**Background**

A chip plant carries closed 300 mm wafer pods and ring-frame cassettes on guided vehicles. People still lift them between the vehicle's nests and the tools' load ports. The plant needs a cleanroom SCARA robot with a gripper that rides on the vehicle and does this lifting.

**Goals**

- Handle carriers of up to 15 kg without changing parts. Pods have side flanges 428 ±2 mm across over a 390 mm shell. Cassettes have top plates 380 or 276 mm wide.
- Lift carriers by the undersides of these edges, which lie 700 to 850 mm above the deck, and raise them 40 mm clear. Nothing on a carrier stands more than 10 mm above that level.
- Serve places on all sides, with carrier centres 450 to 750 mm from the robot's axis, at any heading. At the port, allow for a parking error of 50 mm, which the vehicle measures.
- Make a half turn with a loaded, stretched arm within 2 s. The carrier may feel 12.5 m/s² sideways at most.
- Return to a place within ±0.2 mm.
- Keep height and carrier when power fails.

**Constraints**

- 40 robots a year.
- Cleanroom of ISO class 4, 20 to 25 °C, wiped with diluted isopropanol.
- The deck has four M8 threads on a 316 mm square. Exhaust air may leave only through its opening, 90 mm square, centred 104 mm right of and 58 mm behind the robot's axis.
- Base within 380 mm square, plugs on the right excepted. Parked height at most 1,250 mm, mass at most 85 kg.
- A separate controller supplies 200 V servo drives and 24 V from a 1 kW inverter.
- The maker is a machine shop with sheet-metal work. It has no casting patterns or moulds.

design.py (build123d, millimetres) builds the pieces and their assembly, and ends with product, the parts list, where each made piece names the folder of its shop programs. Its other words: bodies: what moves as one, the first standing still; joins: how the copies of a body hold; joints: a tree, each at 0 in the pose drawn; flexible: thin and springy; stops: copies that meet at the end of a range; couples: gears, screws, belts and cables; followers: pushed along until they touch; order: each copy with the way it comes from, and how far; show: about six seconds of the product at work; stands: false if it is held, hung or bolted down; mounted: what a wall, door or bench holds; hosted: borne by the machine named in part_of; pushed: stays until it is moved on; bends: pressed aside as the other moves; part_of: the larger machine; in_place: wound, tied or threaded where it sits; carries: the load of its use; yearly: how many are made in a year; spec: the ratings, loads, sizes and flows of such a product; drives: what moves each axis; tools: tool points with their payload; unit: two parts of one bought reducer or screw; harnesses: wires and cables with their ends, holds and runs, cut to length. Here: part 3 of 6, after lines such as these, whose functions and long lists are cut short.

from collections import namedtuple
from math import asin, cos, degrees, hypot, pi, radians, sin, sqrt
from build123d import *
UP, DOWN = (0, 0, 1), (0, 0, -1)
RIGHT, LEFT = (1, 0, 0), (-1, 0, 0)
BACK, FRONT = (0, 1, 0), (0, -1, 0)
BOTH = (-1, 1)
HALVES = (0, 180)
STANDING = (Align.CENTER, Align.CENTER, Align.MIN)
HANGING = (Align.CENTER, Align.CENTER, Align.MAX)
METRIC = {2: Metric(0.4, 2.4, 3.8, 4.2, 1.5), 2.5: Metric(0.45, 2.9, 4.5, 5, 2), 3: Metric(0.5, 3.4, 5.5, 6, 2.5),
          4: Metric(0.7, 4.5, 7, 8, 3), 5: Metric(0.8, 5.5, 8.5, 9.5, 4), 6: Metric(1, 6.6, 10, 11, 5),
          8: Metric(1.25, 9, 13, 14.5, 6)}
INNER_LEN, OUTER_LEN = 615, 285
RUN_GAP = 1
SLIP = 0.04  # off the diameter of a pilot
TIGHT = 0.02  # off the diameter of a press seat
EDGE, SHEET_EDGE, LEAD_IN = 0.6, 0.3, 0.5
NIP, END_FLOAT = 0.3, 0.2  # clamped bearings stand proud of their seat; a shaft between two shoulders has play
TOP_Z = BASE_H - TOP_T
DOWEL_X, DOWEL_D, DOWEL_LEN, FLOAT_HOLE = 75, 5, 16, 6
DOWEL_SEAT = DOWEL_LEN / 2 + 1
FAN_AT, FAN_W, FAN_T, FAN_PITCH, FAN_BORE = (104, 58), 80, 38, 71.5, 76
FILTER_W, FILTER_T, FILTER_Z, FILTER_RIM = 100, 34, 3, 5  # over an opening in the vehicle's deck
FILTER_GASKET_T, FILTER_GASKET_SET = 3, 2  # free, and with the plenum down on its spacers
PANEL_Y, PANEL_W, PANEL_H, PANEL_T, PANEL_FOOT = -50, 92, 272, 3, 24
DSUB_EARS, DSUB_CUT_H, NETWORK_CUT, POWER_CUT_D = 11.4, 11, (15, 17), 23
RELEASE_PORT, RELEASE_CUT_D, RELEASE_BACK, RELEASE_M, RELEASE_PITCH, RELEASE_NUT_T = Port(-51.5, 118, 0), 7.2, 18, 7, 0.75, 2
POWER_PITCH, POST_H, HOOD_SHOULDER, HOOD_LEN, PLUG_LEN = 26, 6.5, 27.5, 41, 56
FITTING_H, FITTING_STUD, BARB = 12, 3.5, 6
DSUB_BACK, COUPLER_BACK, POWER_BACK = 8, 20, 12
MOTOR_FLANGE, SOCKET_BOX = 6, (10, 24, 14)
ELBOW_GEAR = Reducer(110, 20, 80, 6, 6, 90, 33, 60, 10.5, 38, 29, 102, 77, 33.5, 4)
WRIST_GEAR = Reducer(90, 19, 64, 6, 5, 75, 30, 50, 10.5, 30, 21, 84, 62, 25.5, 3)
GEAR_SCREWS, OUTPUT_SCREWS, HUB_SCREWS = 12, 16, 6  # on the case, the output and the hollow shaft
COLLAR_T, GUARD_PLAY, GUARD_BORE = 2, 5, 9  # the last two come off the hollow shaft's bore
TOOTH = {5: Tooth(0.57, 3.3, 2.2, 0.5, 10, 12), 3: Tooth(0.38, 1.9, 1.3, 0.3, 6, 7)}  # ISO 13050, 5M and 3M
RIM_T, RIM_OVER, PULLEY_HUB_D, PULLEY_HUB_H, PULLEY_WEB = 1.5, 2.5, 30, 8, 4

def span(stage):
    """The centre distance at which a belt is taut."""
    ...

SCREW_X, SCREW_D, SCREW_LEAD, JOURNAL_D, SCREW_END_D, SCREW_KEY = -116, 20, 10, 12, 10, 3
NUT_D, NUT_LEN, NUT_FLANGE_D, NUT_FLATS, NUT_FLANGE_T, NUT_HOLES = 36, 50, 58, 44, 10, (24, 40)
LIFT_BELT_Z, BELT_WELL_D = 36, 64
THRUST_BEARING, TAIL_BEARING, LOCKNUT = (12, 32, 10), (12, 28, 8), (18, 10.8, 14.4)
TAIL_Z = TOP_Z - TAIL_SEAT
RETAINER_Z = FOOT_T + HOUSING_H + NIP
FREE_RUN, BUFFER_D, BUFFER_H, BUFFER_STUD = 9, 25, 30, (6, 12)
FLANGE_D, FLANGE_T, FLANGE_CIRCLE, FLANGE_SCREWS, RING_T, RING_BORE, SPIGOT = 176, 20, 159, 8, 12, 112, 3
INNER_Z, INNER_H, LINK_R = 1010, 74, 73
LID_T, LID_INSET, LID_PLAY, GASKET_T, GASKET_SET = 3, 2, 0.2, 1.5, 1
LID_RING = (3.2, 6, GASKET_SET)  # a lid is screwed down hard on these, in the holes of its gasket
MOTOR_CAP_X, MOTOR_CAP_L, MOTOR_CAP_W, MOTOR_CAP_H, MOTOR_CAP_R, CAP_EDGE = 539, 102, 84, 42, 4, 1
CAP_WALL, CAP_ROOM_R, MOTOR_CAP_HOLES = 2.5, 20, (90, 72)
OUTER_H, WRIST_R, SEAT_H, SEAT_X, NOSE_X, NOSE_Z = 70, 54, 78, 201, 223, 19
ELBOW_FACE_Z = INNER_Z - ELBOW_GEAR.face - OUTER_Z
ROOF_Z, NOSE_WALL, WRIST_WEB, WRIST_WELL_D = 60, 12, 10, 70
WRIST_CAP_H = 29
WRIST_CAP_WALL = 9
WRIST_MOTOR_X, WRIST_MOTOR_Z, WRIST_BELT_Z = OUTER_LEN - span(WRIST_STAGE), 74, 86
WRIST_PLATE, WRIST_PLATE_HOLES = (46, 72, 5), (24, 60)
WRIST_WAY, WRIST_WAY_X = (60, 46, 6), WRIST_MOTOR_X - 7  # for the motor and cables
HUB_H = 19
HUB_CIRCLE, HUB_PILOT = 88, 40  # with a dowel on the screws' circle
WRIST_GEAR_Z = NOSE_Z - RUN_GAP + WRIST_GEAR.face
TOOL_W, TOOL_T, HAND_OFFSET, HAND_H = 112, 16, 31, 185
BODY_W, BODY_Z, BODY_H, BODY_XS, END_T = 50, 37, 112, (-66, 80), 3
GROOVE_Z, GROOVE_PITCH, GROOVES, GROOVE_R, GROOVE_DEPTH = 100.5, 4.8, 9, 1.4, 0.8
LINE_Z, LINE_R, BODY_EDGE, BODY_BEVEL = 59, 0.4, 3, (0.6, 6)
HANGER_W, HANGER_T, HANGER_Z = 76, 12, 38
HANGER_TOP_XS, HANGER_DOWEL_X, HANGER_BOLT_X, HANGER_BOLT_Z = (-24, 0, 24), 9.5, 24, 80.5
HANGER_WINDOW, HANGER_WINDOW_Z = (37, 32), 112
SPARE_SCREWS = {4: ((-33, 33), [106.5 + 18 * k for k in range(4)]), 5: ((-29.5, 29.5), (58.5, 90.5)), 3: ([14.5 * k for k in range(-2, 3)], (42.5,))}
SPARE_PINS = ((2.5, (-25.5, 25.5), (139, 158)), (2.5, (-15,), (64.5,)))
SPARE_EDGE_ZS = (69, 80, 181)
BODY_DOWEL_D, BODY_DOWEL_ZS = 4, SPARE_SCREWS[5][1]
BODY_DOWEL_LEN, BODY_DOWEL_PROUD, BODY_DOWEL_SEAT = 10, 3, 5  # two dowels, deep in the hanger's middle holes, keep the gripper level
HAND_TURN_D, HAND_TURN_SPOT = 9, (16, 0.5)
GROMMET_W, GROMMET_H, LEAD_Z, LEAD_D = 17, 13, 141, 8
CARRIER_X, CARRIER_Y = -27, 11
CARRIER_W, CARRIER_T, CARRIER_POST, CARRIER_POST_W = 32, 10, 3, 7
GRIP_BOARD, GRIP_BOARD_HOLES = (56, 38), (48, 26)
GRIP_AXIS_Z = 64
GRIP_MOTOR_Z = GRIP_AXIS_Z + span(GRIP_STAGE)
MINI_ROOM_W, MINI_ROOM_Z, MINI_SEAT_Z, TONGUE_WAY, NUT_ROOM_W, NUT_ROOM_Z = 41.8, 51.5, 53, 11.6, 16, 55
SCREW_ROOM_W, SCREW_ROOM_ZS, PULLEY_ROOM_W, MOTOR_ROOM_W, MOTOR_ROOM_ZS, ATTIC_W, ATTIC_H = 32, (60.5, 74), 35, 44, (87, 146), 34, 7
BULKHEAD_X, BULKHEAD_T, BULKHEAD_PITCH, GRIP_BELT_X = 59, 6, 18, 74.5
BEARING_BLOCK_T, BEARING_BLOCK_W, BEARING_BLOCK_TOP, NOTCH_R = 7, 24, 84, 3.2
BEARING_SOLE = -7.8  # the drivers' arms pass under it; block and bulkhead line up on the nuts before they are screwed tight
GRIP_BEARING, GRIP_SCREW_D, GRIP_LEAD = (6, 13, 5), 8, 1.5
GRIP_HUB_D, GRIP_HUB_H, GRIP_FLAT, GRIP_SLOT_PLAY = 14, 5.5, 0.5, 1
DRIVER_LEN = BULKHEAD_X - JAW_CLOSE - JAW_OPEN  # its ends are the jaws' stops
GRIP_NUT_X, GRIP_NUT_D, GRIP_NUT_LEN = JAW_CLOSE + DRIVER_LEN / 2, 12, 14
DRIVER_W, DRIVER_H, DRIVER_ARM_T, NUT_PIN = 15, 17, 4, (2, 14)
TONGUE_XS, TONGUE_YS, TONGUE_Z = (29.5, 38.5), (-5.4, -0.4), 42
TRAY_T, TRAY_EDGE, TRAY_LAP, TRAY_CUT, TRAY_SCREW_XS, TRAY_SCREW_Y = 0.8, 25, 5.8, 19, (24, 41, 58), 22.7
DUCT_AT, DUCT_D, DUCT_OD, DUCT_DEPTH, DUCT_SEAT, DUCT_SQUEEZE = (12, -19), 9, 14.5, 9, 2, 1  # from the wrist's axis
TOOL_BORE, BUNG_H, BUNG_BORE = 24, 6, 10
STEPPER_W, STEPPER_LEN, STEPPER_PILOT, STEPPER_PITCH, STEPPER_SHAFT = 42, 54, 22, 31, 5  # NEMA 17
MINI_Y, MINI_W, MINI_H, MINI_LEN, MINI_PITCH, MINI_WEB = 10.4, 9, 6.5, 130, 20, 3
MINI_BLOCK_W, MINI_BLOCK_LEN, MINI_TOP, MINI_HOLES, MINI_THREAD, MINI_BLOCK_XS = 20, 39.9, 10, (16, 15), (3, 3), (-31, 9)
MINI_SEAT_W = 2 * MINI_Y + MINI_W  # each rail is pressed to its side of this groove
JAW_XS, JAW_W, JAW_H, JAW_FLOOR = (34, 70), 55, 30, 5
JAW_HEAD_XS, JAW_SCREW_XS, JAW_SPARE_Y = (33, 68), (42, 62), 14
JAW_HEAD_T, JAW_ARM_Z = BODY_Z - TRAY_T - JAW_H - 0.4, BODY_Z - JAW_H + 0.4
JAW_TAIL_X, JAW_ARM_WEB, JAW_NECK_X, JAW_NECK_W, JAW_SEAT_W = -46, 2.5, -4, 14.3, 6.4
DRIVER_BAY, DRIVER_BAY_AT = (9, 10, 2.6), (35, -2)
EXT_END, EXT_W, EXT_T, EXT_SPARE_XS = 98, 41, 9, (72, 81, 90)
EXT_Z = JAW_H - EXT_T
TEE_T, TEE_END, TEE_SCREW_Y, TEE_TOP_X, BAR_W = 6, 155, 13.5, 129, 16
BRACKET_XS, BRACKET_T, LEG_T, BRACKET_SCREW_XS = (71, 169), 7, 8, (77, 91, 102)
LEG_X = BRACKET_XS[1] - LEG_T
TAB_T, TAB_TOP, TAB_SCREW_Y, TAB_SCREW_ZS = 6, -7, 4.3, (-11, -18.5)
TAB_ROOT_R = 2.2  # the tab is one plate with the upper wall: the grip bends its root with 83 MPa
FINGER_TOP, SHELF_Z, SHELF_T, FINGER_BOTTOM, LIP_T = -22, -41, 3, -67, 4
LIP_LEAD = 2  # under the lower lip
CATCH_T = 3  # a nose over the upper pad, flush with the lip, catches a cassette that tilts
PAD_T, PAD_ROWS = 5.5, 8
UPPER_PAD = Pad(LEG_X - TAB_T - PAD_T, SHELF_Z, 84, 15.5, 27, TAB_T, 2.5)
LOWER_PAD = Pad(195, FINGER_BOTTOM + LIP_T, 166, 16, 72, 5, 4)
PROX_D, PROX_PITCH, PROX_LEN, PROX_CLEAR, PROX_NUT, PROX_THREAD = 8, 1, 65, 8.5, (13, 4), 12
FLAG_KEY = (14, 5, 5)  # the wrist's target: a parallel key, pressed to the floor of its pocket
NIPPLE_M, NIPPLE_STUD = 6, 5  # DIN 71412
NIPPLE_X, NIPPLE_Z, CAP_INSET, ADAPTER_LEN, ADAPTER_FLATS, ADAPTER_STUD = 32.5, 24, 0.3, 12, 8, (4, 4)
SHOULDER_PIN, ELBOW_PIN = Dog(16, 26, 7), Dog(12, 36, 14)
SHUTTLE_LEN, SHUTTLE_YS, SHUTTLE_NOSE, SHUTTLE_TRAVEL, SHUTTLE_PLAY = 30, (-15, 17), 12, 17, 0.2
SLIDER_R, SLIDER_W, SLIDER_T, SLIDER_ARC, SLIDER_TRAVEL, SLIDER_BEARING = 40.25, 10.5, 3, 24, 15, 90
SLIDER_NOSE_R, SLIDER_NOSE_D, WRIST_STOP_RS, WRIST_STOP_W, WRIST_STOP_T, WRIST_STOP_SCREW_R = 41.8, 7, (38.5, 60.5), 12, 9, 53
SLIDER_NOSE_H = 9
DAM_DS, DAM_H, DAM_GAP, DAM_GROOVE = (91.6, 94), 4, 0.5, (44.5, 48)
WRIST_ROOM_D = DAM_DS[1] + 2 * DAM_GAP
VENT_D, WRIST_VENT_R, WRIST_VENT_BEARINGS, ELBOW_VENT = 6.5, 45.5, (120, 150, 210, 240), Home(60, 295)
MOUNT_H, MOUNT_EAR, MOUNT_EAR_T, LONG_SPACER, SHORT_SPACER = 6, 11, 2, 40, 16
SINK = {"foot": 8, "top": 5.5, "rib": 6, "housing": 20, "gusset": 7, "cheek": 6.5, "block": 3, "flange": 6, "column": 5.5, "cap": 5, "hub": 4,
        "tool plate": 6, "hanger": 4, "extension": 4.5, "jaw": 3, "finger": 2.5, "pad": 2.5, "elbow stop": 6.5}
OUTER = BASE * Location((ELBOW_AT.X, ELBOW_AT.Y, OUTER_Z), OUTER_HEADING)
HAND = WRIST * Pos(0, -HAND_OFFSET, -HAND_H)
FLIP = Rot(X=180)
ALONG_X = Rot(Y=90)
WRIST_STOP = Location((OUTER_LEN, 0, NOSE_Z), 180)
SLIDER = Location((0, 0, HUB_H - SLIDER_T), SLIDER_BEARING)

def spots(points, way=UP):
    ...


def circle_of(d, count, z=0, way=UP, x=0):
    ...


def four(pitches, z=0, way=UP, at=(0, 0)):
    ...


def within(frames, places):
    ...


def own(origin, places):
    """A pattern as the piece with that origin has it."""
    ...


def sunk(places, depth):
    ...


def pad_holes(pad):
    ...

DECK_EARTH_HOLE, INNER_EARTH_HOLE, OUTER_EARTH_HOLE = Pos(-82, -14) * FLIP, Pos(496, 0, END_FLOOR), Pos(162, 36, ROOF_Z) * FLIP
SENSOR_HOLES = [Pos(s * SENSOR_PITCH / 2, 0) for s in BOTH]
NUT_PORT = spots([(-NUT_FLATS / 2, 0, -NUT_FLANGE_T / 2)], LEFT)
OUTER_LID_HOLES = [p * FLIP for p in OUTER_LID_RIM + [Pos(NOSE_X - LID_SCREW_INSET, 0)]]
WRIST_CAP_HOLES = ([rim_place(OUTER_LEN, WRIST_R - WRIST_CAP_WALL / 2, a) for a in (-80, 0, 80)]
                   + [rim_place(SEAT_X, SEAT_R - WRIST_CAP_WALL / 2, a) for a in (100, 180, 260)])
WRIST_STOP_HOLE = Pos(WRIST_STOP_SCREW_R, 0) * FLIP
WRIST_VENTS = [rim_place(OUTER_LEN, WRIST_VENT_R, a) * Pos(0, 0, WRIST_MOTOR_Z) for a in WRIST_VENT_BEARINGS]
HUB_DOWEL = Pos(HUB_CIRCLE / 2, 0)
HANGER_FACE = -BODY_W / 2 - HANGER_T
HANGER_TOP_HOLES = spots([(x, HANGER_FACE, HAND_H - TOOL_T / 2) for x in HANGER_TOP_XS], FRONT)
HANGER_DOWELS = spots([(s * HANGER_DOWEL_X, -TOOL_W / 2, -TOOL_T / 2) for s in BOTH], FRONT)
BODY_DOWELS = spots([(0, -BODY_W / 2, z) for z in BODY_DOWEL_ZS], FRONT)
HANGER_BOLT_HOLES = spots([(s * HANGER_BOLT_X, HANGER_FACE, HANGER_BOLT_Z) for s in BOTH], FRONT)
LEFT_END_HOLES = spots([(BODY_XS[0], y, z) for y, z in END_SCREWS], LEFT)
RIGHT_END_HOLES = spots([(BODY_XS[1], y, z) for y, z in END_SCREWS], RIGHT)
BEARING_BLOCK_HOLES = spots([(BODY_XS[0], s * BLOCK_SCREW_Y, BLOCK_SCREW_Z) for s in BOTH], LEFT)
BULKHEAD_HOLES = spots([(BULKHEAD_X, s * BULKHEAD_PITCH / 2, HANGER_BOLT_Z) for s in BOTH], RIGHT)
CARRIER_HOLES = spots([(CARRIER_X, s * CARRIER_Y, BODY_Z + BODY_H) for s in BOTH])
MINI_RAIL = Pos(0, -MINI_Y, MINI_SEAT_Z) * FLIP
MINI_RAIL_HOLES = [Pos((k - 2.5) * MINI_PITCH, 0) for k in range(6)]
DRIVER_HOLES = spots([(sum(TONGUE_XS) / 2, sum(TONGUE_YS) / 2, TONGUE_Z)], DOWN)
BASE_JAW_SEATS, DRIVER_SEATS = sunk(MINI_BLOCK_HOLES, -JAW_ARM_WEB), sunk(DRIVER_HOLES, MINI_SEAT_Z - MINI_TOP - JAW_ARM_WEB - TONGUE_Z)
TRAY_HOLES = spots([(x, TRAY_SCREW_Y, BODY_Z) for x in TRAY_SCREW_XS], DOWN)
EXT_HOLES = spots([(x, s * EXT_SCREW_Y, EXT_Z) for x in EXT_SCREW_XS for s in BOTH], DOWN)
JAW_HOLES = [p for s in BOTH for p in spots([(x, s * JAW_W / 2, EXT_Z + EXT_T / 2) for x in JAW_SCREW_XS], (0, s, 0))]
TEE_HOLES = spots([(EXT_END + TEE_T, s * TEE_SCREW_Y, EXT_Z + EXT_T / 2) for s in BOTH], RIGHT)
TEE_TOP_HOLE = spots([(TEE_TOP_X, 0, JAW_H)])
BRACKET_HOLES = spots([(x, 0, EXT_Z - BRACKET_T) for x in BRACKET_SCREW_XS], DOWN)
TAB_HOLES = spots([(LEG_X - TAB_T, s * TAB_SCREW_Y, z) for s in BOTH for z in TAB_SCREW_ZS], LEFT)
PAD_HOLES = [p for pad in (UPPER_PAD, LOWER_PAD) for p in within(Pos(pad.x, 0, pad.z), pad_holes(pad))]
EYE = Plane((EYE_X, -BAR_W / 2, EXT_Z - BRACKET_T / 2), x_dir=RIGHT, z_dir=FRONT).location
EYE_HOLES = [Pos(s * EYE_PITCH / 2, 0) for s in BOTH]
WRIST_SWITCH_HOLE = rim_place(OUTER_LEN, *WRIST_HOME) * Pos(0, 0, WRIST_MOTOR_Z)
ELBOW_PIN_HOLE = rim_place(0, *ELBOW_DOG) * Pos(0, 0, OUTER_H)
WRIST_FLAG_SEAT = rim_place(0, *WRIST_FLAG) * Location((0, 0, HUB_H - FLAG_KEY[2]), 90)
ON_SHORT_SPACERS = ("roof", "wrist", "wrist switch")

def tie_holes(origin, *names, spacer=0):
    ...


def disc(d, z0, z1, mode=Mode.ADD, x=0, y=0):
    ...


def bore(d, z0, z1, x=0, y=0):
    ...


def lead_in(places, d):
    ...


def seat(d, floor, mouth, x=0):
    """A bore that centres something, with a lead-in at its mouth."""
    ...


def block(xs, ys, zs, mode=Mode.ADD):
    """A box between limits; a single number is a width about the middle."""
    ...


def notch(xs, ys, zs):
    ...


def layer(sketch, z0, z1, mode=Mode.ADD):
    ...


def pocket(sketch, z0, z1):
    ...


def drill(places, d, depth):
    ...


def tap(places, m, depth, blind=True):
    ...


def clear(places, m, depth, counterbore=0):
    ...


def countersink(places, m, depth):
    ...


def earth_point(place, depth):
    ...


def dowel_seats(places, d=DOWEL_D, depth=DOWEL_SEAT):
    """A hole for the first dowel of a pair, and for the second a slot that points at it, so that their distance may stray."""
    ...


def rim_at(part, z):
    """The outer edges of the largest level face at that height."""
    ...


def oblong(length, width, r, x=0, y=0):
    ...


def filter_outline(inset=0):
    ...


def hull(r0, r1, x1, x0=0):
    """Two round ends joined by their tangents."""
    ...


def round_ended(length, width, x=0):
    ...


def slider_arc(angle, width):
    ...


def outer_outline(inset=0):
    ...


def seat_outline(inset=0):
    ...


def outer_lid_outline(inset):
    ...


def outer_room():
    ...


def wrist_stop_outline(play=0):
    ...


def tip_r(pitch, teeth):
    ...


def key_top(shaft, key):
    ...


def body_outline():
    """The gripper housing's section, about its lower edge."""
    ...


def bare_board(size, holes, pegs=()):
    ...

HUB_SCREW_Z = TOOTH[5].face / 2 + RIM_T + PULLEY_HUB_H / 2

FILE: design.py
def make_outer_link():
    elbow, wrist, ledge = ELBOW_GEAR, WRIST_GEAR, LID_T + GASKET_SET
    with BuildPart() as p:
        layer(outer_outline(), 0, OUTER_H)
        layer(seat_outline(), OUTER_H, SEAT_H)
        notch((NOSE_X, OUTER_LEN + LINK_R), 2 * LINK_R, (0, NOSE_Z))
        chamfer(rim_at(p, 0), EDGE)
        disc(elbow.out_d, OUTER_H, ELBOW_FACE_Z)
        pocket(outer_lid_outline(LID_INSET), 0, ledge)
        pocket(outer_room(), ledge, ROOF_Z)
        seat(elbow.pilot_d, ELBOW_FACE_Z - elbow.pilot - COLLAR_T, ELBOW_FACE_Z)
        bore(elbow.hollow, ROOF_Z, ELBOW_FACE_Z)
        clear(circle_of(elbow.out_circle, OUTPUT_SCREWS, ELBOW_FACE_Z), elbow.screw, ELBOW_FACE_Z - ROOF_Z)
        pocket(seat_outline(WRIST_CAP_WALL), WRIST_MOTOR_Z, SEAT_H)
        pocket(oblong(*WRIST_WAY, WRIST_WAY_X), ROOF_Z, SEAT_H)
        bore(WRIST_ROOM_D, NOSE_Z, WRIST_GEAR_Z, OUTER_LEN)
        drill(WRIST_VENTS, VENT_D, WRIST_MOTOR_Z - WRIST_GEAR_Z + RUN_GAP)
        seat(wrist.boss_d, WRIST_GEAR_Z + WRIST_WEB, WRIST_GEAR_Z, OUTER_LEN)
        bore(WRIST_WELL_D, WRIST_GEAR_Z + WRIST_WEB, WRIST_MOTOR_Z, OUTER_LEN)
        tap(circle_of(wrist.case_circle, GEAR_SCREWS, WRIST_GEAR_Z, DOWN, OUTER_LEN), wrist.screw, 8)
        tap(four(WRIST_PLATE_HOLES, WRIST_MOTOR_Z, UP, (WRIST_MOTOR_X, 0)), 4, WRIST_MOTOR_Z - ROOF_Z, blind=False)
        tap(sunk(WRIST_CAP_HOLES, -SEAT_H) + sunk(OUTER_LID_HOLES, ledge), 3, 8)
        tap(tie_holes(OUTER, "outer", spacer=LONG_SPACER) + tie_holes(OUTER, *ON_SHORT_SPACERS, spacer=SHORT_SPACER), 3, 6)
        earth_point(OUTER_EARTH_HOLE, 7)
        drill([ELBOW_PIN_HOLE], ELBOW_PIN.d - 1.5 * TIGHT, ELBOW_PIN.length - ELBOW_PIN.proud + 1)
        pocket(WRIST_STOP * wrist_stop_outline(), 0, WRIST_STOP_T)
        tap(sunk([WRIST_STOP * WRIST_STOP_HOLE], WRIST_STOP_T), 4, 8)
        tap([WRIST_SWITCH_HOLE], PROX_D, PROX_THREAD, blind=False)
        drill(sunk([WRIST_SWITCH_HOLE], PROX_THREAD), PROX_CLEAR, WRIST_MOTOR_Z - PROX_THREAD - NOSE_Z)
    return p.part


def make_wrist_stop():
    with BuildPart() as p:
        layer(wrist_stop_outline(SLIP), 0, WRIST_STOP_T)
        notch(DAM_GROOVE, WRIST_STOP_W, (0, DAM_H - RUN_GAP + DAM_GAP))
        countersink([WRIST_STOP_HOLE], 4, WRIST_STOP_T)
    return p.part


def make_wrist_slider():
    """The wrist stop pushes it to either end of its arc, so that the wrist makes a full turn and no more."""
    with BuildPart() as p:
        layer(slider_arc(SLIDER_ARC, SLIDER_W - SHUTTLE_PLAY), 0, SLIDER_T - SHUTTLE_PLAY)
        disc(SLIDER_NOSE_D, 0, SLIDER_NOSE_H, x=SLIDER_NOSE_R)
    return p.part


def make_outer_lid():
    with BuildPart() as p:
        layer(outer_lid_outline(LID_INSET + LID_PLAY), 0, LID_T)
        countersink(OUTER_LID_HOLES, 3, LID_T)
    return p.part


def make_outer_gasket():
    with BuildPart() as p:
        layer(outer_lid_outline(LID_INSET + LID_PLAY), 0, GASKET_T)
        pocket(outer_room(), 0, GASKET_T)
        drill(OUTER_LID_HOLES, LID_RING[1], GASKET_T)
    return p.part


def make_wrist_cap():
    with BuildPart() as p:
        layer(seat_outline(), 0, WRIST_CAP_H)
        chamfer(rim_at(p, WRIST_CAP_H), CAP_EDGE)
        chamfer(rim_at(p, 0), EDGE / 2)
        pocket(seat_outline(WRIST_CAP_WALL), 0, WRIST_CAP_H - CAP_WALL)
        clear(sunk(WRIST_CAP_HOLES, -WRIST_CAP_H), 3, WRIST_CAP_H, SINK["cap"])
    return p.part


def make_wrist_hub():
    gear = WRIST_GEAR
    with BuildPart() as p:
        disc(2 * WRIST_R, 0, HUB_H)
        chamfer(p.edges().filter_by(GeomType.CIRCLE), EDGE / 2)
        disc(HUB_PILOT - SLIP, -SPIGOT, 0)
        chamfer(rim_at(p, -SPIGOT), EDGE)
        disc(DAM_DS[1], HUB_H, HUB_H + DAM_H)
        bore(DAM_DS[0], HUB_H, HUB_H + DAM_H)
        seat(gear.pilot_d, HUB_H - gear.pilot - COLLAR_T, HUB_H)
        bore(gear.hollow, -SPIGOT, HUB_H)
        clear(circle_of(gear.out_circle, OUTPUT_SCREWS, 0, DOWN), gear.screw, HUB_H, SINK["hub"])
        tap(circle_of(HUB_CIRCLE, 4, 0, DOWN), 5, 12)
        pocket(WRIST_FLAG_SEAT * round_ended(FLAG_KEY[0] - TIGHT, FLAG_KEY[1] - TIGHT), 0, FLAG_KEY[2])
        pocket(SLIDER * slider_arc(SLIDER_ARC + 2 * SLIDER_TRAVEL, SLIDER_W), 0, SLIDER_T)
        drill([HUB_DOWEL * FLIP], DOWEL_D - TIGHT, DOWEL_SEAT)
    return p.part


# ---- Gripper, with the place of each piece's origin in it
HANGER_AT = Pos(0, HANGER_FACE, HANGER_Z)
BODY_AT = Pos(0, 0, BODY_Z)
LEFT_END_AT, RIGHT_END_AT = Pos(BODY_XS[0] - END_T, 0, BODY_Z), Pos(BODY_XS[1], 0, BODY_Z)

BEARING_BLOCK_AT, BULKHEAD_AT = Pos(BODY_XS[0], 0, GRIP_AXIS_Z), Pos(BULKHEAD_X, 0, GRIP_AXIS_Z)
GRIP_SCREW_AT = Pos(0, 0, GRIP_AXIS_Z) * ALONG_X
DRIVER_AT, TRAY_AT = Pos(GRIP_NUT_X, 0, GRIP_AXIS_Z), Pos(0, 0, BODY_Z - TRAY_T)
BASE_JAW_AT, JAW_BLOCK_AT, EXT_AT = Pos(0, 0, JAW_H), Pos(JAW_XS[0], 0, 0), Pos(JAW_XS[0], 0, EXT_Z)
TEE_AT, BRACKET_AT, FINGER_AT = Pos(EXT_END, 0, EXT_Z), Pos(LEG_X, 0, EXT_Z), Pos(LEG_X, 0, SHELF_Z)


def make_tool_plate():
    in_hand = Pos(0, HAND_OFFSET, HAND_H)
    with BuildPart() as p:
        block(TOOL_W, TOOL_W, (-TOOL_T, 0))
        chamfer(p.edges().filter_by(Axis.Z), EDGE)
        seat(HUB_PILOT, -SPIGOT - LEAD_IN, 0)
        bore(TOOL_BORE, -TOOL_T, 0)
        with BuildSketch() as duct:  # the arm draws air from the gripper through here
            SlotCenterPoint((DUCT_AT[0] / 2, DUCT_AT[1] / 2), DUCT_AT, DUCT_D + 1)
        pocket(duct.sketch, -DUCT_DEPTH, 0)
        bore(DUCT_D, -TOOL_T, 0, *DUCT_AT)
        bore(DUCT_OD, -TOOL_T, DUCT_SEAT - TOOL_T, *DUCT_AT)
        clear(circle_of(HUB_CIRCLE, 4, -TOOL_T, DOWN), 5, TOOL_T, SINK["tool plate"])
        tap(own(in_hand, sunk(HANGER_TOP_HOLES, HANGER_T)), 4, 14)
        dowel_seats(HANGER_DOWELS, 4)
        drill([HUB_DOWEL], DOWEL_D, DOWEL_SEAT)
    return p.part


def make_hanger():
    def face(xs, zs):
        return spots([(x, 0, z - HANGER_Z) for x in xs for z in zs], FRONT)

    with BuildPart() as p:
        block(HANGER_W, (0, HANGER_T), (0, HAND_H - HANGER_Z))
        with BuildSketch(Plane.XZ):
            with Locations((0, HANGER_WINDOW_Z - HANGER_Z)):
                RectangleRounded(*HANGER_WINDOW, 5)
        extrude(amount=-HANGER_T, mode=Mode.SUBTRACT)
        clear(own(HANGER_AT, HANGER_TOP_HOLES), 4, HANGER_T, SINK["hanger"])
        clear(own(HANGER_AT, HANGER_BOLT_HOLES), 6, HANGER_T)
        drill(face((-HANGER_DOWEL_X, HANGER_DOWEL_X), (HAND_H - TOOL_T / 2,)), 4 - TIGHT, HANGER_T)
        drill(face((0,), BODY_DOWEL_ZS), BODY_DOWEL_D - TIGHT, HANGER_T)
        for m, pattern in SPARE_SCREWS.items():
            clear(face(*pattern), m, HANGER_T, m + 0.5)
        for d, *pattern in SPARE_PINS:
            drill(face(*pattern), d, HANGER_T)
        drill(spots([(-HANGER_W / 2, HANGER_T / 2, z - HANGER_Z) for z in SPARE_EDGE_ZS], LEFT), 2.5, 6)
    return p.part


def housing_section():
    """The profile as it is extruded."""
    (floor, ceiling), (web, roof) = ([z - BODY_Z for z in room] for room in (SCREW_ROOM_ZS, MOTOR_ROOM_ZS))
    with BuildSketch() as s:
        add(body_outline())
        with Locations(*[(side * (BODY_W / 2 + GROOVE_R - GROOVE_DEPTH), GROOVE_Z - BODY_Z + k * GROOVE_PITCH) for side in BOTH for k in range(GROOVES)]):
            Circle(GROOVE_R, mode=Mode.SUBTRACT)
        with Locations(*[(side * BODY_W / 2, LINE_Z - BODY_Z) for side in BOTH]):
            Circle(LINE_R, mode=Mode.SUBTRACT)
        # Rooms for the guides, the nuts, the screw and the motor
        Rectangle(MINI_ROOM_W, 2 * (MINI_ROOM_Z - BODY_Z), mode=Mode.SUBTRACT)
        add(oblong(NUT_ROOM_W, 2 * (GRIP_AXIS_Z - NUT_ROOM_Z), LEAD_IN, 0, GRIP_AXIS_Z - BODY_Z), mode=Mode.SUBTRACT)
        add(oblong(SCREW_ROOM_W, ceiling - floor, 2, 0, (floor + ceiling) / 2), mode=Mode.SUBTRACT)
        add(oblong(MOTOR_ROOM_W, roof - web - ATTIC_H, 1, 0, (web + roof - ATTIC_H) / 2), mode=Mode.SUBTRACT)
        add(oblong(ATTIC_W, roof - web, 1, 0, (web + roof) / 2), mode=Mode.SUBTRACT)
    return s.sketch


# Milled out of its ends for the bearing block, the bulkhead and the pulley: x, width, z
HOUSING_NOTCHES = (((BODY_XS[0], BODY_XS[0] + BEARING_BLOCK_T + 0.5), BEARING_BLOCK_W + 3, (NUT_ROOM_Z, MOTOR_ROOM_ZS[0] + NOTCH_R)),
                   ((BODY_XS[1], BULKHEAD_X), SCREW_ROOM_W + 1, (NUT_ROOM_Z, MOTOR_ROOM_ZS[0] + NOTCH_R)),
                   ((BODY_XS[1], BULKHEAD_X + BULKHEAD_T + 1), PULLEY_ROOM_W, (MINI_ROOM_Z - NOTCH_R, MOTOR_ROOM_ZS[0] + NOTCH_R)))


def make_gripper_housing():
    left, right = BODY_XS
    ways, floor, roof = (z - BODY_Z for z in (MINI_SEAT_Z, SCREW_ROOM_ZS[0], MOTOR_ROOM_ZS[1]))
    section = Plane.YZ.offset(left) * housing_section()
    with BuildPart() as p:
        extrude(section, amount=right - left, dir=RIGHT)
        notch(BODY_XS, MINI_SEAT_W, (0, ways))
        notch(BODY_XS, TONGUE_WAY, (ways, floor))
        for xs, width, (low, high) in HOUSING_NOTCHES:
            outline = Plane.YZ.offset(min(xs)) * oblong(width, high - low, NOTCH_R, 0, (low + high) / 2 - BODY_Z)
            extrude(outline, amount=max(xs) - min(xs), dir=RIGHT, mode=Mode.SUBTRACT)
        dowel_seats(own(BODY_AT, BODY_DOWELS[::-1]), BODY_DOWEL_D, BODY_DOWEL_SEAT)
        tap(own(BODY_AT, LEFT_END_HOLES + RIGHT_END_HOLES + BULKHEAD_HOLES), 3, 8)
        tap(own(BODY_AT, sunk(HANGER_BOLT_HOLES, HANGER_T)), 6, 15)
        tap(tie_holes(HAND * BODY_AT, "hand"), 3, 7)
        clear(own(BODY_AT, CARRIER_HOLES), 5, BODY_H - roof)
        bore(DUCT_D - 1, roof - 1, BODY_H, DUCT_AT[0], DUCT_AT[1] + HAND_OFFSET)
        tap(own(BODY_AT, within([Rot(Z=a) for a in HALVES], TRAY_HOLES)), 2, 6)
        tap(own(BODY_AT, within([Rot(Z=a) * MINI_RAIL for a in HALVES], MINI_RAIL_HOLES)), 3, floor - ways + 1, blind=False)
    return p.part


def end_plate(leads):
    with BuildPart() as p:
        extrude(Plane.YZ * body_outline(), amount=END_T, dir=RIGHT)
        clear(own(LEFT_END_AT, sunk(LEFT_END_HOLES + leads * BEARING_BLOCK_HOLES, -END_T)), 3, END_T)
        if leads:
            hand_turn = spots([(0, 0, GRIP_AXIS_Z - BODY_Z)], LEFT)
            drill(hand_turn, HAND_TURN_D, END_T)
            drill(hand_turn, *HAND_TURN_SPOT)
            extrude(Plane.YZ * oblong(GROMMET_W, 2 * GROMMET_H, 4, 0, BODY_H), amount=END_T, dir=RIGHT, mode=Mode.SUBTRACT)
    return p.part


def make_left_end_plate():
    return end_plate(leads=True)


def make_right_end_plate():
    return end_plate(leads=False)


def grip_bearing_seat(mouth, thickness, play=0):
    drill(mouth, GRIP_BEARING[1], GRIP_BEARING[2] + play)
    drill(mouth, GRIP_BEARING[1] - 2, thickness)
    lead_in(mouth, GRIP_BEARING[1])


def make_bearing_block():
    with BuildPart() as p:
        block((0, BEARING_BLOCK_T), BEARING_BLOCK_W, (BEARING_SOLE, BEARING_BLOCK_TOP - GRIP_AXIS_Z))
        grip_bearing_seat(spots([(BEARING_BLOCK_T, 0, 0)], RIGHT), BEARING_BLOCK_T, END_FLOAT)
        tap(own(BEARING_BLOCK_AT, BEARING_BLOCK_HOLES), 3, BEARING_BLOCK_T, blind=False)
    return p.part


def make_bulkhead():
    motor = GRIP_MOTOR_Z - GRIP_AXIS_Z
    with BuildPart() as p:
        with BuildSketch(Plane.YZ) as s:
            with Locations((0, motor)):
                Rectangle(STEPPER_W + 1, STEPPER_W)
            with Locations((0, BEARING_SOLE)):
                Rectangle(SCREW_ROOM_W - 1, motor, align=(Align.CENTER, Align.MIN))
            fillet(s.vertices(), 2)
        extrude(amount=BULKHEAD_T)
        grip_bearing_seat(spots([(0, 0, 0)], LEFT), BULKHEAD_T)
        with BuildSketch(Plane.YZ):  # the motor slides up to tension its belt
            with Locations((0, motor)):
                SlotCenterToCenter(GRIP_SLOT_PLAY, STEPPER_PILOT, rotation=90)
                with GridLocations(STEPPER_PITCH, STEPPER_PITCH, 2, 2):
                    SlotCenterToCenter(GRIP_SLOT_PLAY, METRIC[3].clear, rotation=90)
        extrude(amount=BULKHEAD_T, mode=Mode.SUBTRACT)
        clear(own(BULKHEAD_AT, sunk(BULKHEAD_HOLES, -BULKHEAD_T)), 3, BULKHEAD_T)
    return p.part


def make_board_carrier():
    with BuildPart() as p:
        layer(oblong(GRIP_BOARD[0], CARRIER_W, 2), 0, CARRIER_T)
        notch(GRIP_BOARD_HOLES[0] - CARRIER_POST_W, CARRIER_W, (CARRIER_T - CARRIER_POST, CARRIER_T))
        notch(GRIP_BOARD[0], GRIP_BOARD_HOLES[1] - CARRIER_POST_W, (CARRIER_T - CARRIER_POST, CARRIER_T))
        tap(spots([(0, s * CARRIER_Y, 0) for s in BOTH], DOWN), 5, CARRIER_T, blind=False)
        tap(four(GRIP_BOARD_HOLES, CARRIER_T), 3, CARRIER_T, blind=False)
    return p.part


def make_gripper_board():
    return bare_board(GRIP_BOARD, GRIP_BOARD_HOLES)


def make_jaw_driver():
    sole, tongue = -DRIVER_H / 2, tuple(x - GRIP_NUT_X for x in TONGUE_XS)
    with BuildPart() as p:
        block(DRIVER_LEN, DRIVER_W, DRIVER_H)
        block((-DRIVER_LEN / 2, tongue[1]), -2 * TONGUE_YS[0], (sole - DRIVER_ARM_T, sole))
        block(tongue, TONGUE_YS, (TONGUE_Z - GRIP_AXIS_Z, sole))
        tap(own(DRIVER_AT, DRIVER_HOLES), 3, 8)
        drill(spots([(DRIVER_LEN / 2, 0, 0)], RIGHT), GRIP_NUT_D, DRIVER_LEN)
        drill(spots([(0, DRIVER_W / 2, GRIP_NUT_D / 2)], BACK), NUT_PIN[0], DRIVER_W)  # the pin lies half in the nut's groove
    return p.part


def make_base_jaw():
    head, top = JAW_HEAD_T, MINI_SEAT_Z - MINI_TOP - JAW_H
    side, seats = -MINI_Y - MINI_BLOCK_W / 2, own(BASE_JAW_AT, BASE_JAW_SEATS)
    with BuildSketch() as lower:  # the head, and a rib under the arm
        with Locations((JAW_HEAD_XS[1], side)):
            Rectangle(JAW_HEAD_XS[1] - JAW_HEAD_XS[0], -2 * side, align=(Align.MAX, Align.MIN))
            Rectangle(JAW_HEAD_XS[1] - JAW_NECK_X, JAW_NECK_W, align=(Align.MAX, Align.MIN))
    with BuildPart() as p:
        layer(lower.sketch, 0, head)
        block((JAW_NECK_X, TONGUE_XS[1]), (side, side + JAW_NECK_W), (head, JAW_ARM_Z))  # the neck, beside the tray
        block((JAW_TAIL_X, TONGUE_XS[1]), (side, side + MINI_BLOCK_W), (JAW_ARM_Z, top))  # the arm under the blocks
        notch(TONGUE_XS, -2 * side, (TONGUE_Z - JAW_H, top))
        clear(seats + own(BASE_JAW_AT, DRIVER_SEATS), 3, JAW_ARM_WEB)
        pocket(oblong(*DRIVER_BAY, *DRIVER_BAY_AT), 0, top - JAW_ARM_WEB)
        for x, y, z in (place.position for place in seats):  # the heads lie in bays that open to the arm's edges
            outward = 1 if y > -MINI_Y else -1
            pocket(Location((x, y + outward * JAW_SEAT_W / 4), 90) * round_ended(1.5 * JAW_SEAT_W, JAW_SEAT_W), 0, z)
        tap(own(BASE_JAW_AT, sunk(EXT_HOLES, EXT_T)), 4, head, blind=False)
        drill(spots([(JAW_HEAD_XS[1], s * JAW_SPARE_Y, head / 2) for s in BOTH], RIGHT), 2.5, 3)
    return p.part


def tray(length):
    """Closes the housing under the lead screw and beside one jaw, which itself covers the lane that it runs in."""
    lane_end = -BODY_XS[0]
    with BuildPart() as p:
        block((TRAY_CUT, length), (-TRAY_LAP, TRAY_EDGE), (0, TRAY_T))
        block((0, length), 2 * TRAY_LAP, (0, TRAY_T))
        if length > lane_end:  # under the belt
            block((lane_end, length), 2 * TRAY_EDGE, (0, TRAY_T))
        fillet(p.edges().filter_by(Axis.Z), LEAD_IN)
        clear(own(TRAY_AT, sunk(TRAY_HOLES, -TRAY_T)), 2, TRAY_T)
    return p.part


def make_right_tray():
    return tray(BODY_XS[1])


def make_left_tray():
    return tray(-BODY_XS[0])


def make_jaw_extension():
    with BuildPart() as p:
        block((0, EXT_END - JAW_XS[0]), EXT_W, (0, EXT_T))
        clear(own(EXT_AT, EXT_HOLES), 4, EXT_T, SINK["extension"])
        tap(own(EXT_AT, sunk(JAW_HOLES, (JAW_W - EXT_W) / 2) + sunk(TEE_HOLES, TEE_T)), 3, 7)
        tap(own(EXT_AT, sunk(BRACKET_HOLES[:2], BRACKET_T)), 4, EXT_T, blind=False)
        for s in BOTH:
            drill(spots([(x - JAW_XS[0], s * EXT_W / 2, EXT_T / 2) for x in EXT_SPARE_XS], (0, s, 0)), 3, 4)
    return p.part


def make_jaw_block():
    length = JAW_XS[1] - JAW_XS[0]
    with BuildPart() as p:
        block((0, length), JAW_W, (0, JAW_H))
        notch((0, length), EXT_W, (JAW_FLOOR, JAW_H))
        clear(own(JAW_BLOCK_AT, JAW_HOLES), 3, (JAW_W - EXT_W) / 2, SINK["jaw"])
    return p.part


def make_tee_bar():
    with BuildPart() as p:
        with BuildSketch() as s:
            Rectangle(TEE_T, EXT_W, align=(Align.MIN, Align.CENTER))
            Rectangle(TEE_END - EXT_END, BAR_W, align=(Align.MIN, Align.CENTER))
            fillet(s.vertices().sort_by_distance((TEE_T, 0))[:2], 2)
        extrude(amount=EXT_T)
        clear(own(TEE_AT, TEE_HOLES), 3, TEE_T)
        clear(own(TEE_AT, TEE_TOP_HOLE), 3, EXT_T)
        tap(own(TEE_AT, sunk(BRACKET_HOLES[2:], BRACKET_T)), 4, EXT_T, blind=False)
    return p.part


def make_finger_bracket():
    start, foot = BRACKET_XS[0] - LEG_X, FINGER_TOP - EXT_Z
    with BuildPart() as p:
        with BuildSketch(Plane.XZ) as s:
            Polygon((start, 0), (start, -BRACKET_T), (0, -BRACKET_T), (0, foot), (LEG_T, foot), (LEG_T, 0), align=None)
            fillet(s.vertices().sort_by_distance((LEG_T, 0))[0], 4)
            fillet(s.vertices().sort_by_distance((0, -BRACKET_T))[0], 3)
        extrude(amount=BAR_W / 2, both=True)
        clear(own(BRACKET_AT, BRACKET_HOLES), 4, BRACKET_T)
        tap(own(BRACKET_AT, sunk(TEE_TOP_HOLE, EXT_T)), 3, BRACKET_T, blind=False)
        tap(own(BRACKET_AT, sunk(TAB_HOLES, TAB_T)), 2.5, 5.3)
        tap(own(BRACKET_AT, within(EYE, EYE_HOLES)), 2, 5)
    return p.part


def make_finger():
    upper_lip, lower_lip = (pad.x - pad.lip - LEG_X for pad in (UPPER_PAD, LOWER_PAD))
    upper_wall, lower_wall = UPPER_PAD.x + PAD_T - LEG_X, LOWER_PAD.x + PAD_T - LEG_X
    outside, top, bottom = lower_wall + LOWER_PAD.wall, FINGER_TOP - SHELF_Z, FINGER_BOTTOM - SHELF_Z
    with BuildPart() as p:
        with BuildSketch() as s:
            with Locations((outside, 0)):
                Rectangle(outside - upper_lip, UPPER_PAD.length, align=(Align.MAX, Align.CENTER))
                Rectangle(outside - lower_lip, LOWER_PAD.length, align=(Align.MAX, Align.CENTER))
            fillet(s.vertices().sort_by_distance((lower_lip, 0))[:2], 4)
        extrude(amount=-SHELF_T)
        with BuildSketch(Plane.YZ.offset(upper_wall)) as s:
            Rectangle(UPPER_PAD.length, top, align=(Align.CENTER, Align.MIN))
            Rectangle(BAR_W, TAB_TOP - SHELF_Z, align=(Align.CENTER, Align.MIN))
            fillet(s.vertices().sort_by_distance((0, top))[:2], TAB_ROOT_R)
        extrude(amount=UPPER_PAD.wall)
        block((upper_lip, upper_wall), UPPER_PAD.length, (top - CATCH_T, top))
        block((lower_wall, outside), LOWER_PAD.length, (bottom, 0))
        block((lower_lip, outside), LOWER_PAD.length, (bottom, bottom + LIP_T))
        chamfer(rim_at(p, bottom).sort_by(Axis.X)[0], LIP_LEAD)
        clear(own(FINGER_AT, TAB_HOLES), 2.5, TAB_T, SINK["finger"])
        tap(own(FINGER_AT, sunk(PAD_HOLES, PAD_T)), 2, UPPER_PAD.wall, blind=False)
    return p.part


def finger_pad(pad):
    with BuildPart() as p:
        block((0, PAD_T), pad.length, (0, pad.height))
        chamfer(p.edges().filter_by(Axis.Z).group_by(Axis.X)[0], 1.5)
        clear(pad_holes(pad), 2, PAD_T, SINK["pad"])
    return p.part


def make_upper_pad():
    return finger_pad(UPPER_PAD)


def make_lower_pad():
    return finger_pad(LOWER_PAD)


# ---- Bought parts
def make_screw(standard, m, length):
    size = METRIC[m]
    top = {"ISO4762": m, "ISO7380": 0.55 * m, "ISO7045": 0.8 * m}.get(standard, 0)
    with BuildPart() as p:
        disc(m, -length, 0)
        if standard == "ISO4762":
            disc(size.head, 0, top)
            chamfer(rim_at(p, top), m / 10)
        elif standard == "ISO10642":
            Cone(m / 2, 1.12 * m, 0.62 * m, align=HANGING)
        elif top:
            disc(1.88 * m, 0, top)
            fillet(rim_at(p, top), 0.45 * m)
        with BuildSketch(Plane.XY.offset(top)):
            if standard == "ISO7045":
                Rectangle(0.9 * m, m / 4)
                Rectangle(m / 4, 0.9 * m)
            else:
                RegularPolygon((size.key if standard == "ISO4762" else 0.55 * m) / 2, 6, major_radius=False)
        extrude(amount=-0.45 * m, mode=Mode.SUBTRACT)
    return p.part


def make_ring(inside, outside, height):
    with BuildPart() as p:
        disc(outside, 0, height)
        if inside:
            bore(inside, 0, height)
    return p.part


def make_locknut():
    flats, body, height = LOCKNUT
    with BuildPart() as p:
        disc(flats - 1, 0, height)
        layer(hexagon(flats), 1, body)
        bore(JOURNAL_D, 0, height)
    return p.part


def race_d(bearing):
    return bearing[0] + 0.32 * (bearing[1] - bearing[0])


def make_inner_ring(bearing):
    return make_ring(bearing[0], race_d(bearing), bearing[2])


def make_outer_ring(bearing):
    return make_ring(race_d(bearing) + 0.1, bearing[1], bearing[2])


def make_servo_case(motor):
    with BuildPart() as p:
        layer(oblong(motor.square, motor.square, 4), 0, motor.length)
        with BuildSketch(Plane.XY.offset(MOTOR_FLANGE)):
            with PolarLocations(motor.circle / 2 + 4, 4, 45):
                Rectangle(16, 30)
        extrude(amount=motor.length, mode=Mode.SUBTRACT)
        disc(motor.pilot - SLIP, -2.5, 0)
        block((-motor.square / 2 - SOCKET_BOX[0], 0), SOCKET_BOX[1], (motor.length - SOCKET_BOX[2], motor.length))  # power and encoder sockets
        bore(motor.shaft + 0.1, -2.5, 20)
        clear(circle_of(motor.circle, 4, MOTOR_FLANGE), motor.screw, MOTOR_FLANGE)
    return p.part


def make_servo_shaft(motor):
    with BuildPart() as p:
        disc(motor.shaft - SLIP / 4, -motor.shaft_len, 19.9)
        block((0, key_top(motor.shaft, motor.key)), motor.key - SLIP / 2, (1 - motor.shaft_len, -6))
    return p.part


def make_reducer_case(gear):
    with BuildPart() as p:
        disc(gear.od, 0, gear.flange)
        disc(gear.boss_d - SLIP, -gear.boss, 0)
        bore(gear.out_d + 0.1, 4, gear.flange)
        bore(gear.shaft + 0.1, -gear.boss, 4)
        clear(circle_of(gear.case_circle, GEAR_SCREWS, gear.flange), gear.screw, gear.flange)
    return p.part


def make_reducer_output(gear):
    with BuildPart() as p:
        disc(gear.out_d, 4.05, gear.face)
        disc(gear.pilot_d - SLIP, gear.face, gear.face + gear.pilot)
        bore(gear.shaft + 0.1, 0, gear.face + gear.pilot)
        drill(circle_of(gear.out_circle, OUTPUT_SCREWS, gear.face), gear.screw, 10)
    return p.part


def make_reducer_input(gear):
    end = -gear.boss - gear.stub
    with BuildPart() as p:
        disc(gear.shaft - SLIP, end, gear.face + gear.pilot - 1)
        bore(gear.hollow, end, gear.face + gear.pilot)
        drill(circle_of(gear.hub_circle, HUB_SCREWS, end, DOWN), 3, 7.5)
    return p.part


def make_belt(stage):  # without its teeth
    """About the driven pulley, with the motor toward +x."""
    tooth, large, small = TOOTH[stage.pitch], tip_r(stage.pitch, stage.large), tip_r(stage.pitch, stage.small)
    with BuildPart() as p:
        layer(hull(large + 2 * tooth.line, small + 2 * tooth.line, span(stage)), -tooth.belt / 2, tooth.belt / 2)
        pocket(hull(large + 0.02, small + 0.02, span(stage)), -tooth.belt / 2, tooth.belt / 2)
    return p.part


def make_ball_screw():
    end, seat = LIFT_BELT_Z - HUB_SCREW_Z - PULLEY_HUB_H / 2, LIFT_BELT_Z + TOOTH[5].face / 2
    with BuildPart() as p:
        disc(SCREW_END_D, end, seat)
        block((0, key_top(SCREW_END_D, SCREW_KEY)), SCREW_KEY - SLIP / 2, (end + 1, seat - 2))
        disc(JOURNAL_D, seat, TOP_Z - RUN_GAP)
        disc(16, RETAINER_Z, TAIL_Z - RUN_GAP)
        disc(SCREW_D, RETAINER_Z + 8, TAIL_Z - 8)
    return p.part


def make_ball_nut():
    with BuildPart() as p:
        disc(NUT_FLANGE_D, -NUT_FLANGE_T, 0)
        block(NUT_FLATS, NUT_FLANGE_D + 2, (-NUT_FLANGE_T, 0), Mode.INTERSECT)
        disc(NUT_D, 0, NUT_LEN - NUT_FLANGE_T)
        bore(SCREW_D + 0.1, -NUT_FLANGE_T, NUT_LEN)
        drill(four(NUT_HOLES), 5, NUT_FLANGE_T)
        drill(NUT_PORT, NIPPLE_M, NIPPLE_STUD + 2)
    return p.part


def rail_section(width, height, play=0):
    with BuildSketch(Plane.YZ) as s:
        Rectangle(width + 2 * play, height + play, align=(Align.CENTER, Align.MIN))
        with Locations(*[(side * width / 2, 0.62 * height) for side in BOTH]):
            Circle(0.14 * width - play, mode=Mode.SUBTRACT)
    return s.sketch


def make_rail(width, height, length, holes, m, web):
    with BuildPart() as p:
        extrude(rail_section(width, height), amount=length / 2, both=True)
        clear(sunk(holes, -height), m, height, height - web)
    return p.part


def make_guide_block(rail_w, rail_h, width, length, top, holes, m, depth, grease=()):
    with BuildPart() as p:
        block(0.68 * length, width, (0.19 * top, top))
        block(length, width - 2 * CAP_INSET, (0.19 * top, top - 0.4))
        extrude(rail_section(rail_w, rail_h, 0.04), amount=length, both=True, mode=Mode.SUBTRACT)
        drill(four(holes, top), m, depth)
        if grease:
            drill(grease, ADAPTER_STUD[0], ADAPTER_STUD[1] + 2)
    return p.part


def hexagon(flats):
    with BuildSketch() as s:
        RegularPolygon(flats / 2, 6, major_radius=False)
    return s.sketch


def make_grease_nipple(angled):
    body = 10 if angled else 3
    head = Plane((0, 3.5, 6.5), z_dir=BACK) if angled else Plane.XY.offset(body)
    with BuildPart() as p:
        disc(NIPPLE_M, -NIPPLE_STUD, 0)
        layer(hexagon(7), 0, body)
        with BuildSketch(Plane(head.origin, x_dir=head.x_dir, z_dir=-head.y_dir)):
            Polygon((0, 0), (2.4, 0), (2.4, 2.5), (3.25, 3.5), (3.25, 4.5), (2, 7), (0, 7), align=None)
        revolve(axis=Axis(head.origin, head.z_dir))
    return p.part


def make_nipple_adapter():
    with BuildPart() as p:
        disc(ADAPTER_STUD[0], -ADAPTER_STUD[1], 0)
        layer(hexagon(ADAPTER_FLATS), 0, ADAPTER_LEN)
        bore(NIPPLE_M, ADAPTER_LEN - NIPPLE_STUD - 2, ADAPTER_LEN)
        bore(1.5, -ADAPTER_STUD[1], ADAPTER_LEN)
    return p.part


def make_home_switch():
    """About its sensing face."""
    with BuildPart() as p:
        disc(PROX_D, 0, PROX_LEN)
        chamfer(p.edges().filter_by(GeomType.CIRCLE), LEAD_IN)
    return p.part


def make_switch_nut():
    with BuildPart() as p:
        layer(Rot(Z=30) * hexagon(PROX_NUT[0]), 0, PROX_NUT[1])
        bore(PROX_D, 0, PROX_NUT[1])
    return p.part


def make_grip_nut():
    with BuildPart() as p:
        add(make_ring(GRIP_SCREW_D + 0.1, GRIP_NUT_D + 0.03, GRIP_NUT_LEN))
        with Locations((-GRIP_NUT_D / 2, 0, GRIP_NUT_LEN / 2)):
            Cylinder(NUT_PIN[0] / 2, GRIP_NUT_D, rotation=(90, 0, 0), mode=Mode.SUBTRACT)
    return p.part


def make_buffer():
    with BuildPart() as p:
        disc(BUFFER_D, 0, BUFFER_H)
        fillet(rim_at(p, BUFFER_H), 2)
        disc(BUFFER_STUD[0], -BUFFER_STUD[1], 0)
    return p.part


def make_fork_sensor():
    with BuildPart() as p:
        block(26, 7, (0, 4))
        block(13, 7, (0, 22))
        notch(5, 7, (13, 22))
        drill(sunk(SENSOR_HOLES, -4), 3.2, 4)
    return p.part


def make_filter():
    with BuildPart() as p:
        layer(filter_outline(), 0, FILTER_T)
    return p.part

def make_filter_gasket():
    with BuildPart() as p:
        layer(filter_outline(), 0, FILTER_GASKET_T)
        pocket(filter_outline(FILTER_RIM), 0, FILTER_GASKET_T)
    return p.part


def make_fan():
    with BuildPart() as p:
        layer(oblong(FAN_W, FAN_W, 4), 0, FAN_T)
        bore(FAN_BORE, 0, FAN_T)
        disc(FAN_BORE / 2, 2, FAN_T)
        with Locations((0, 0, FAN_T / 2)), PolarLocations(28, 7):
            Box(21, 1.2, 24, rotation=(40, 0, 0))
        clear(four((FAN_PITCH, FAN_PITCH), FAN_T), 4, FAN_T)
    return p.part


def make_dsub_socket(size):
    with BuildPart() as p:
        layer(oblong(size.length, 12.5, 1), 0, 1)
        layer(oblong(size.length - 14, 8, 2.5), 1, 7)
        layer(oblong(size.length - 12, 10.4, 2), -DSUB_BACK, 0)
        drill([Pos(s * size.posts / 2, 0, 1) for s in BOTH], 3.1, 1)
    return p.part


def make_jack_post():
    with BuildPart() as p:
        with BuildSketch(Plane.XY.offset(1)):
            RegularPolygon(2.4, 6, major_radius=False)
        extrude(amount=POST_H - 1)
        disc(3, -4, 1)
        bore(3, 1.8, POST_H)
    return p.part


def make_dsub_plug(size):
    with BuildPart() as p:
        layer(oblong(size.length, 15, 1.5), POST_H, HOOD_SHOULDER)
        layer(oblong(size.length - 13, 15, 1.5), HOOD_SHOULDER, HOOD_LEN)
        chamfer(rim_at(p, HOOD_LEN), 1)
        layer(oblong(size.length - 12.6, 9.4, 3), 1.5, POST_H)
        pocket(oblong(size.length - 13.9, 8.1, 2.5), 1.5, 7)
        for s in BOTH:  # the shell's own screws
            heads = spots([(k * (size.length / 2 - 11), s * 7.5, 25) for k in BOTH], (0, s, 0))
            drill(heads, 5.5, 1.5)
            with Locations(*sunk(heads, 1.5)):
                Cylinder(2.2, 1.2, align=STANDING)
        drill([Pos(s * size.posts / 2, 0, HOOD_SHOULDER) for s in BOTH], 3.2, HOOD_SHOULDER)
    return p.part


def make_power_socket():
    with BuildPart() as p:
        layer(oblong(34, 34, 4), 0, 2.5)
        disc(24, 2.5, 15)
        disc(POWER_CUT_D - 1, -POWER_BACK, 0)
        clear(four((POWER_PITCH, POWER_PITCH), 2.5), 3, 2.5)
    return p.part


def make_power_plug():
    with BuildPart() as p:
        with BuildSketch(Plane.XZ):
            Polygon((12, 6), (14.5, 6), (14.5, 17), (13.5, 17), (13.5, 19), (14, 19), (14, 26), (12.5, 34), (12, 34), (12, 35), (12.5, 35),
                    (12.3, 37), (11.8, 37), (11.8, 38), (12.2, 38), (11.5, 46), (10, 46), (10, 47), (11, 47), (11, PLUG_LEN),
                    (0, PLUG_LEN), (0, 15), (12, 15), align=None)
        revolve(axis=Axis.Z)
        with Locations((0, 0, 12)), PolarLocations(15, 16):
            Box(2.4, 2.4, 8, mode=Mode.SUBTRACT)
        block(8, 31, (47.5, PLUG_LEN - 0.5))  # cable clamp
        with Locations(*spots([(-4, s * 12.5, 51.5) for s in BOTH], LEFT)):
            Cylinder(2.7, 2, align=STANDING)
    return p.part


def make_network_coupler():
    with BuildPart() as p:
        layer(oblong(18, 20, 1), 0, 10)
        block(14.8, 16.8, (-COUPLER_BACK, 0))
        block(8, 18, (-PANEL_T - 2, -PANEL_T))  # latch
        notch(12, 9, (-3, 10))
    return p.part


def make_push_button():
    with BuildPart() as p:
        block(6, 0.6, (-RELEASE_BACK, 5 - RELEASE_BACK))
        disc(9.5, 5 - RELEASE_BACK, -PANEL_T)
        disc(RELEASE_M, -PANEL_T, RELEASE_NUT_T + 1)
        disc(4, RELEASE_NUT_T + 1, 8)
    return p.part


def make_button_nut():
    with BuildPart() as p:
        layer(hexagon(10), 0, RELEASE_NUT_T)
        bore(RELEASE_M, 0, RELEASE_NUT_T)
    return p.part


def make_air_fitting(barb=0):
    with BuildPart() as p:
        layer(hexagon(8), 0, 5)
        disc(7.8, 5, FITTING_H)
        disc(5, -FITTING_STUD, 0)
        disc(3.4, -FITTING_STUD - barb, 0)
        bore(4, 3, FITTING_H)
        bore(2.5, -FITTING_STUD - barb, 3)
    return p.part


def make_stepper_case():
    with BuildPart() as p:
        block(STEPPER_W, STEPPER_W, (-STEPPER_LEN, 0))
        chamfer(p.edges().filter_by(Axis.Z), 4)
        disc(STEPPER_PILOT - SLIP, 0, 2)
        bore(STEPPER_SHAFT + 0.1, -15, 2)
        drill(four((STEPPER_PITCH, STEPPER_PITCH)), 3, 5)
    return p.part
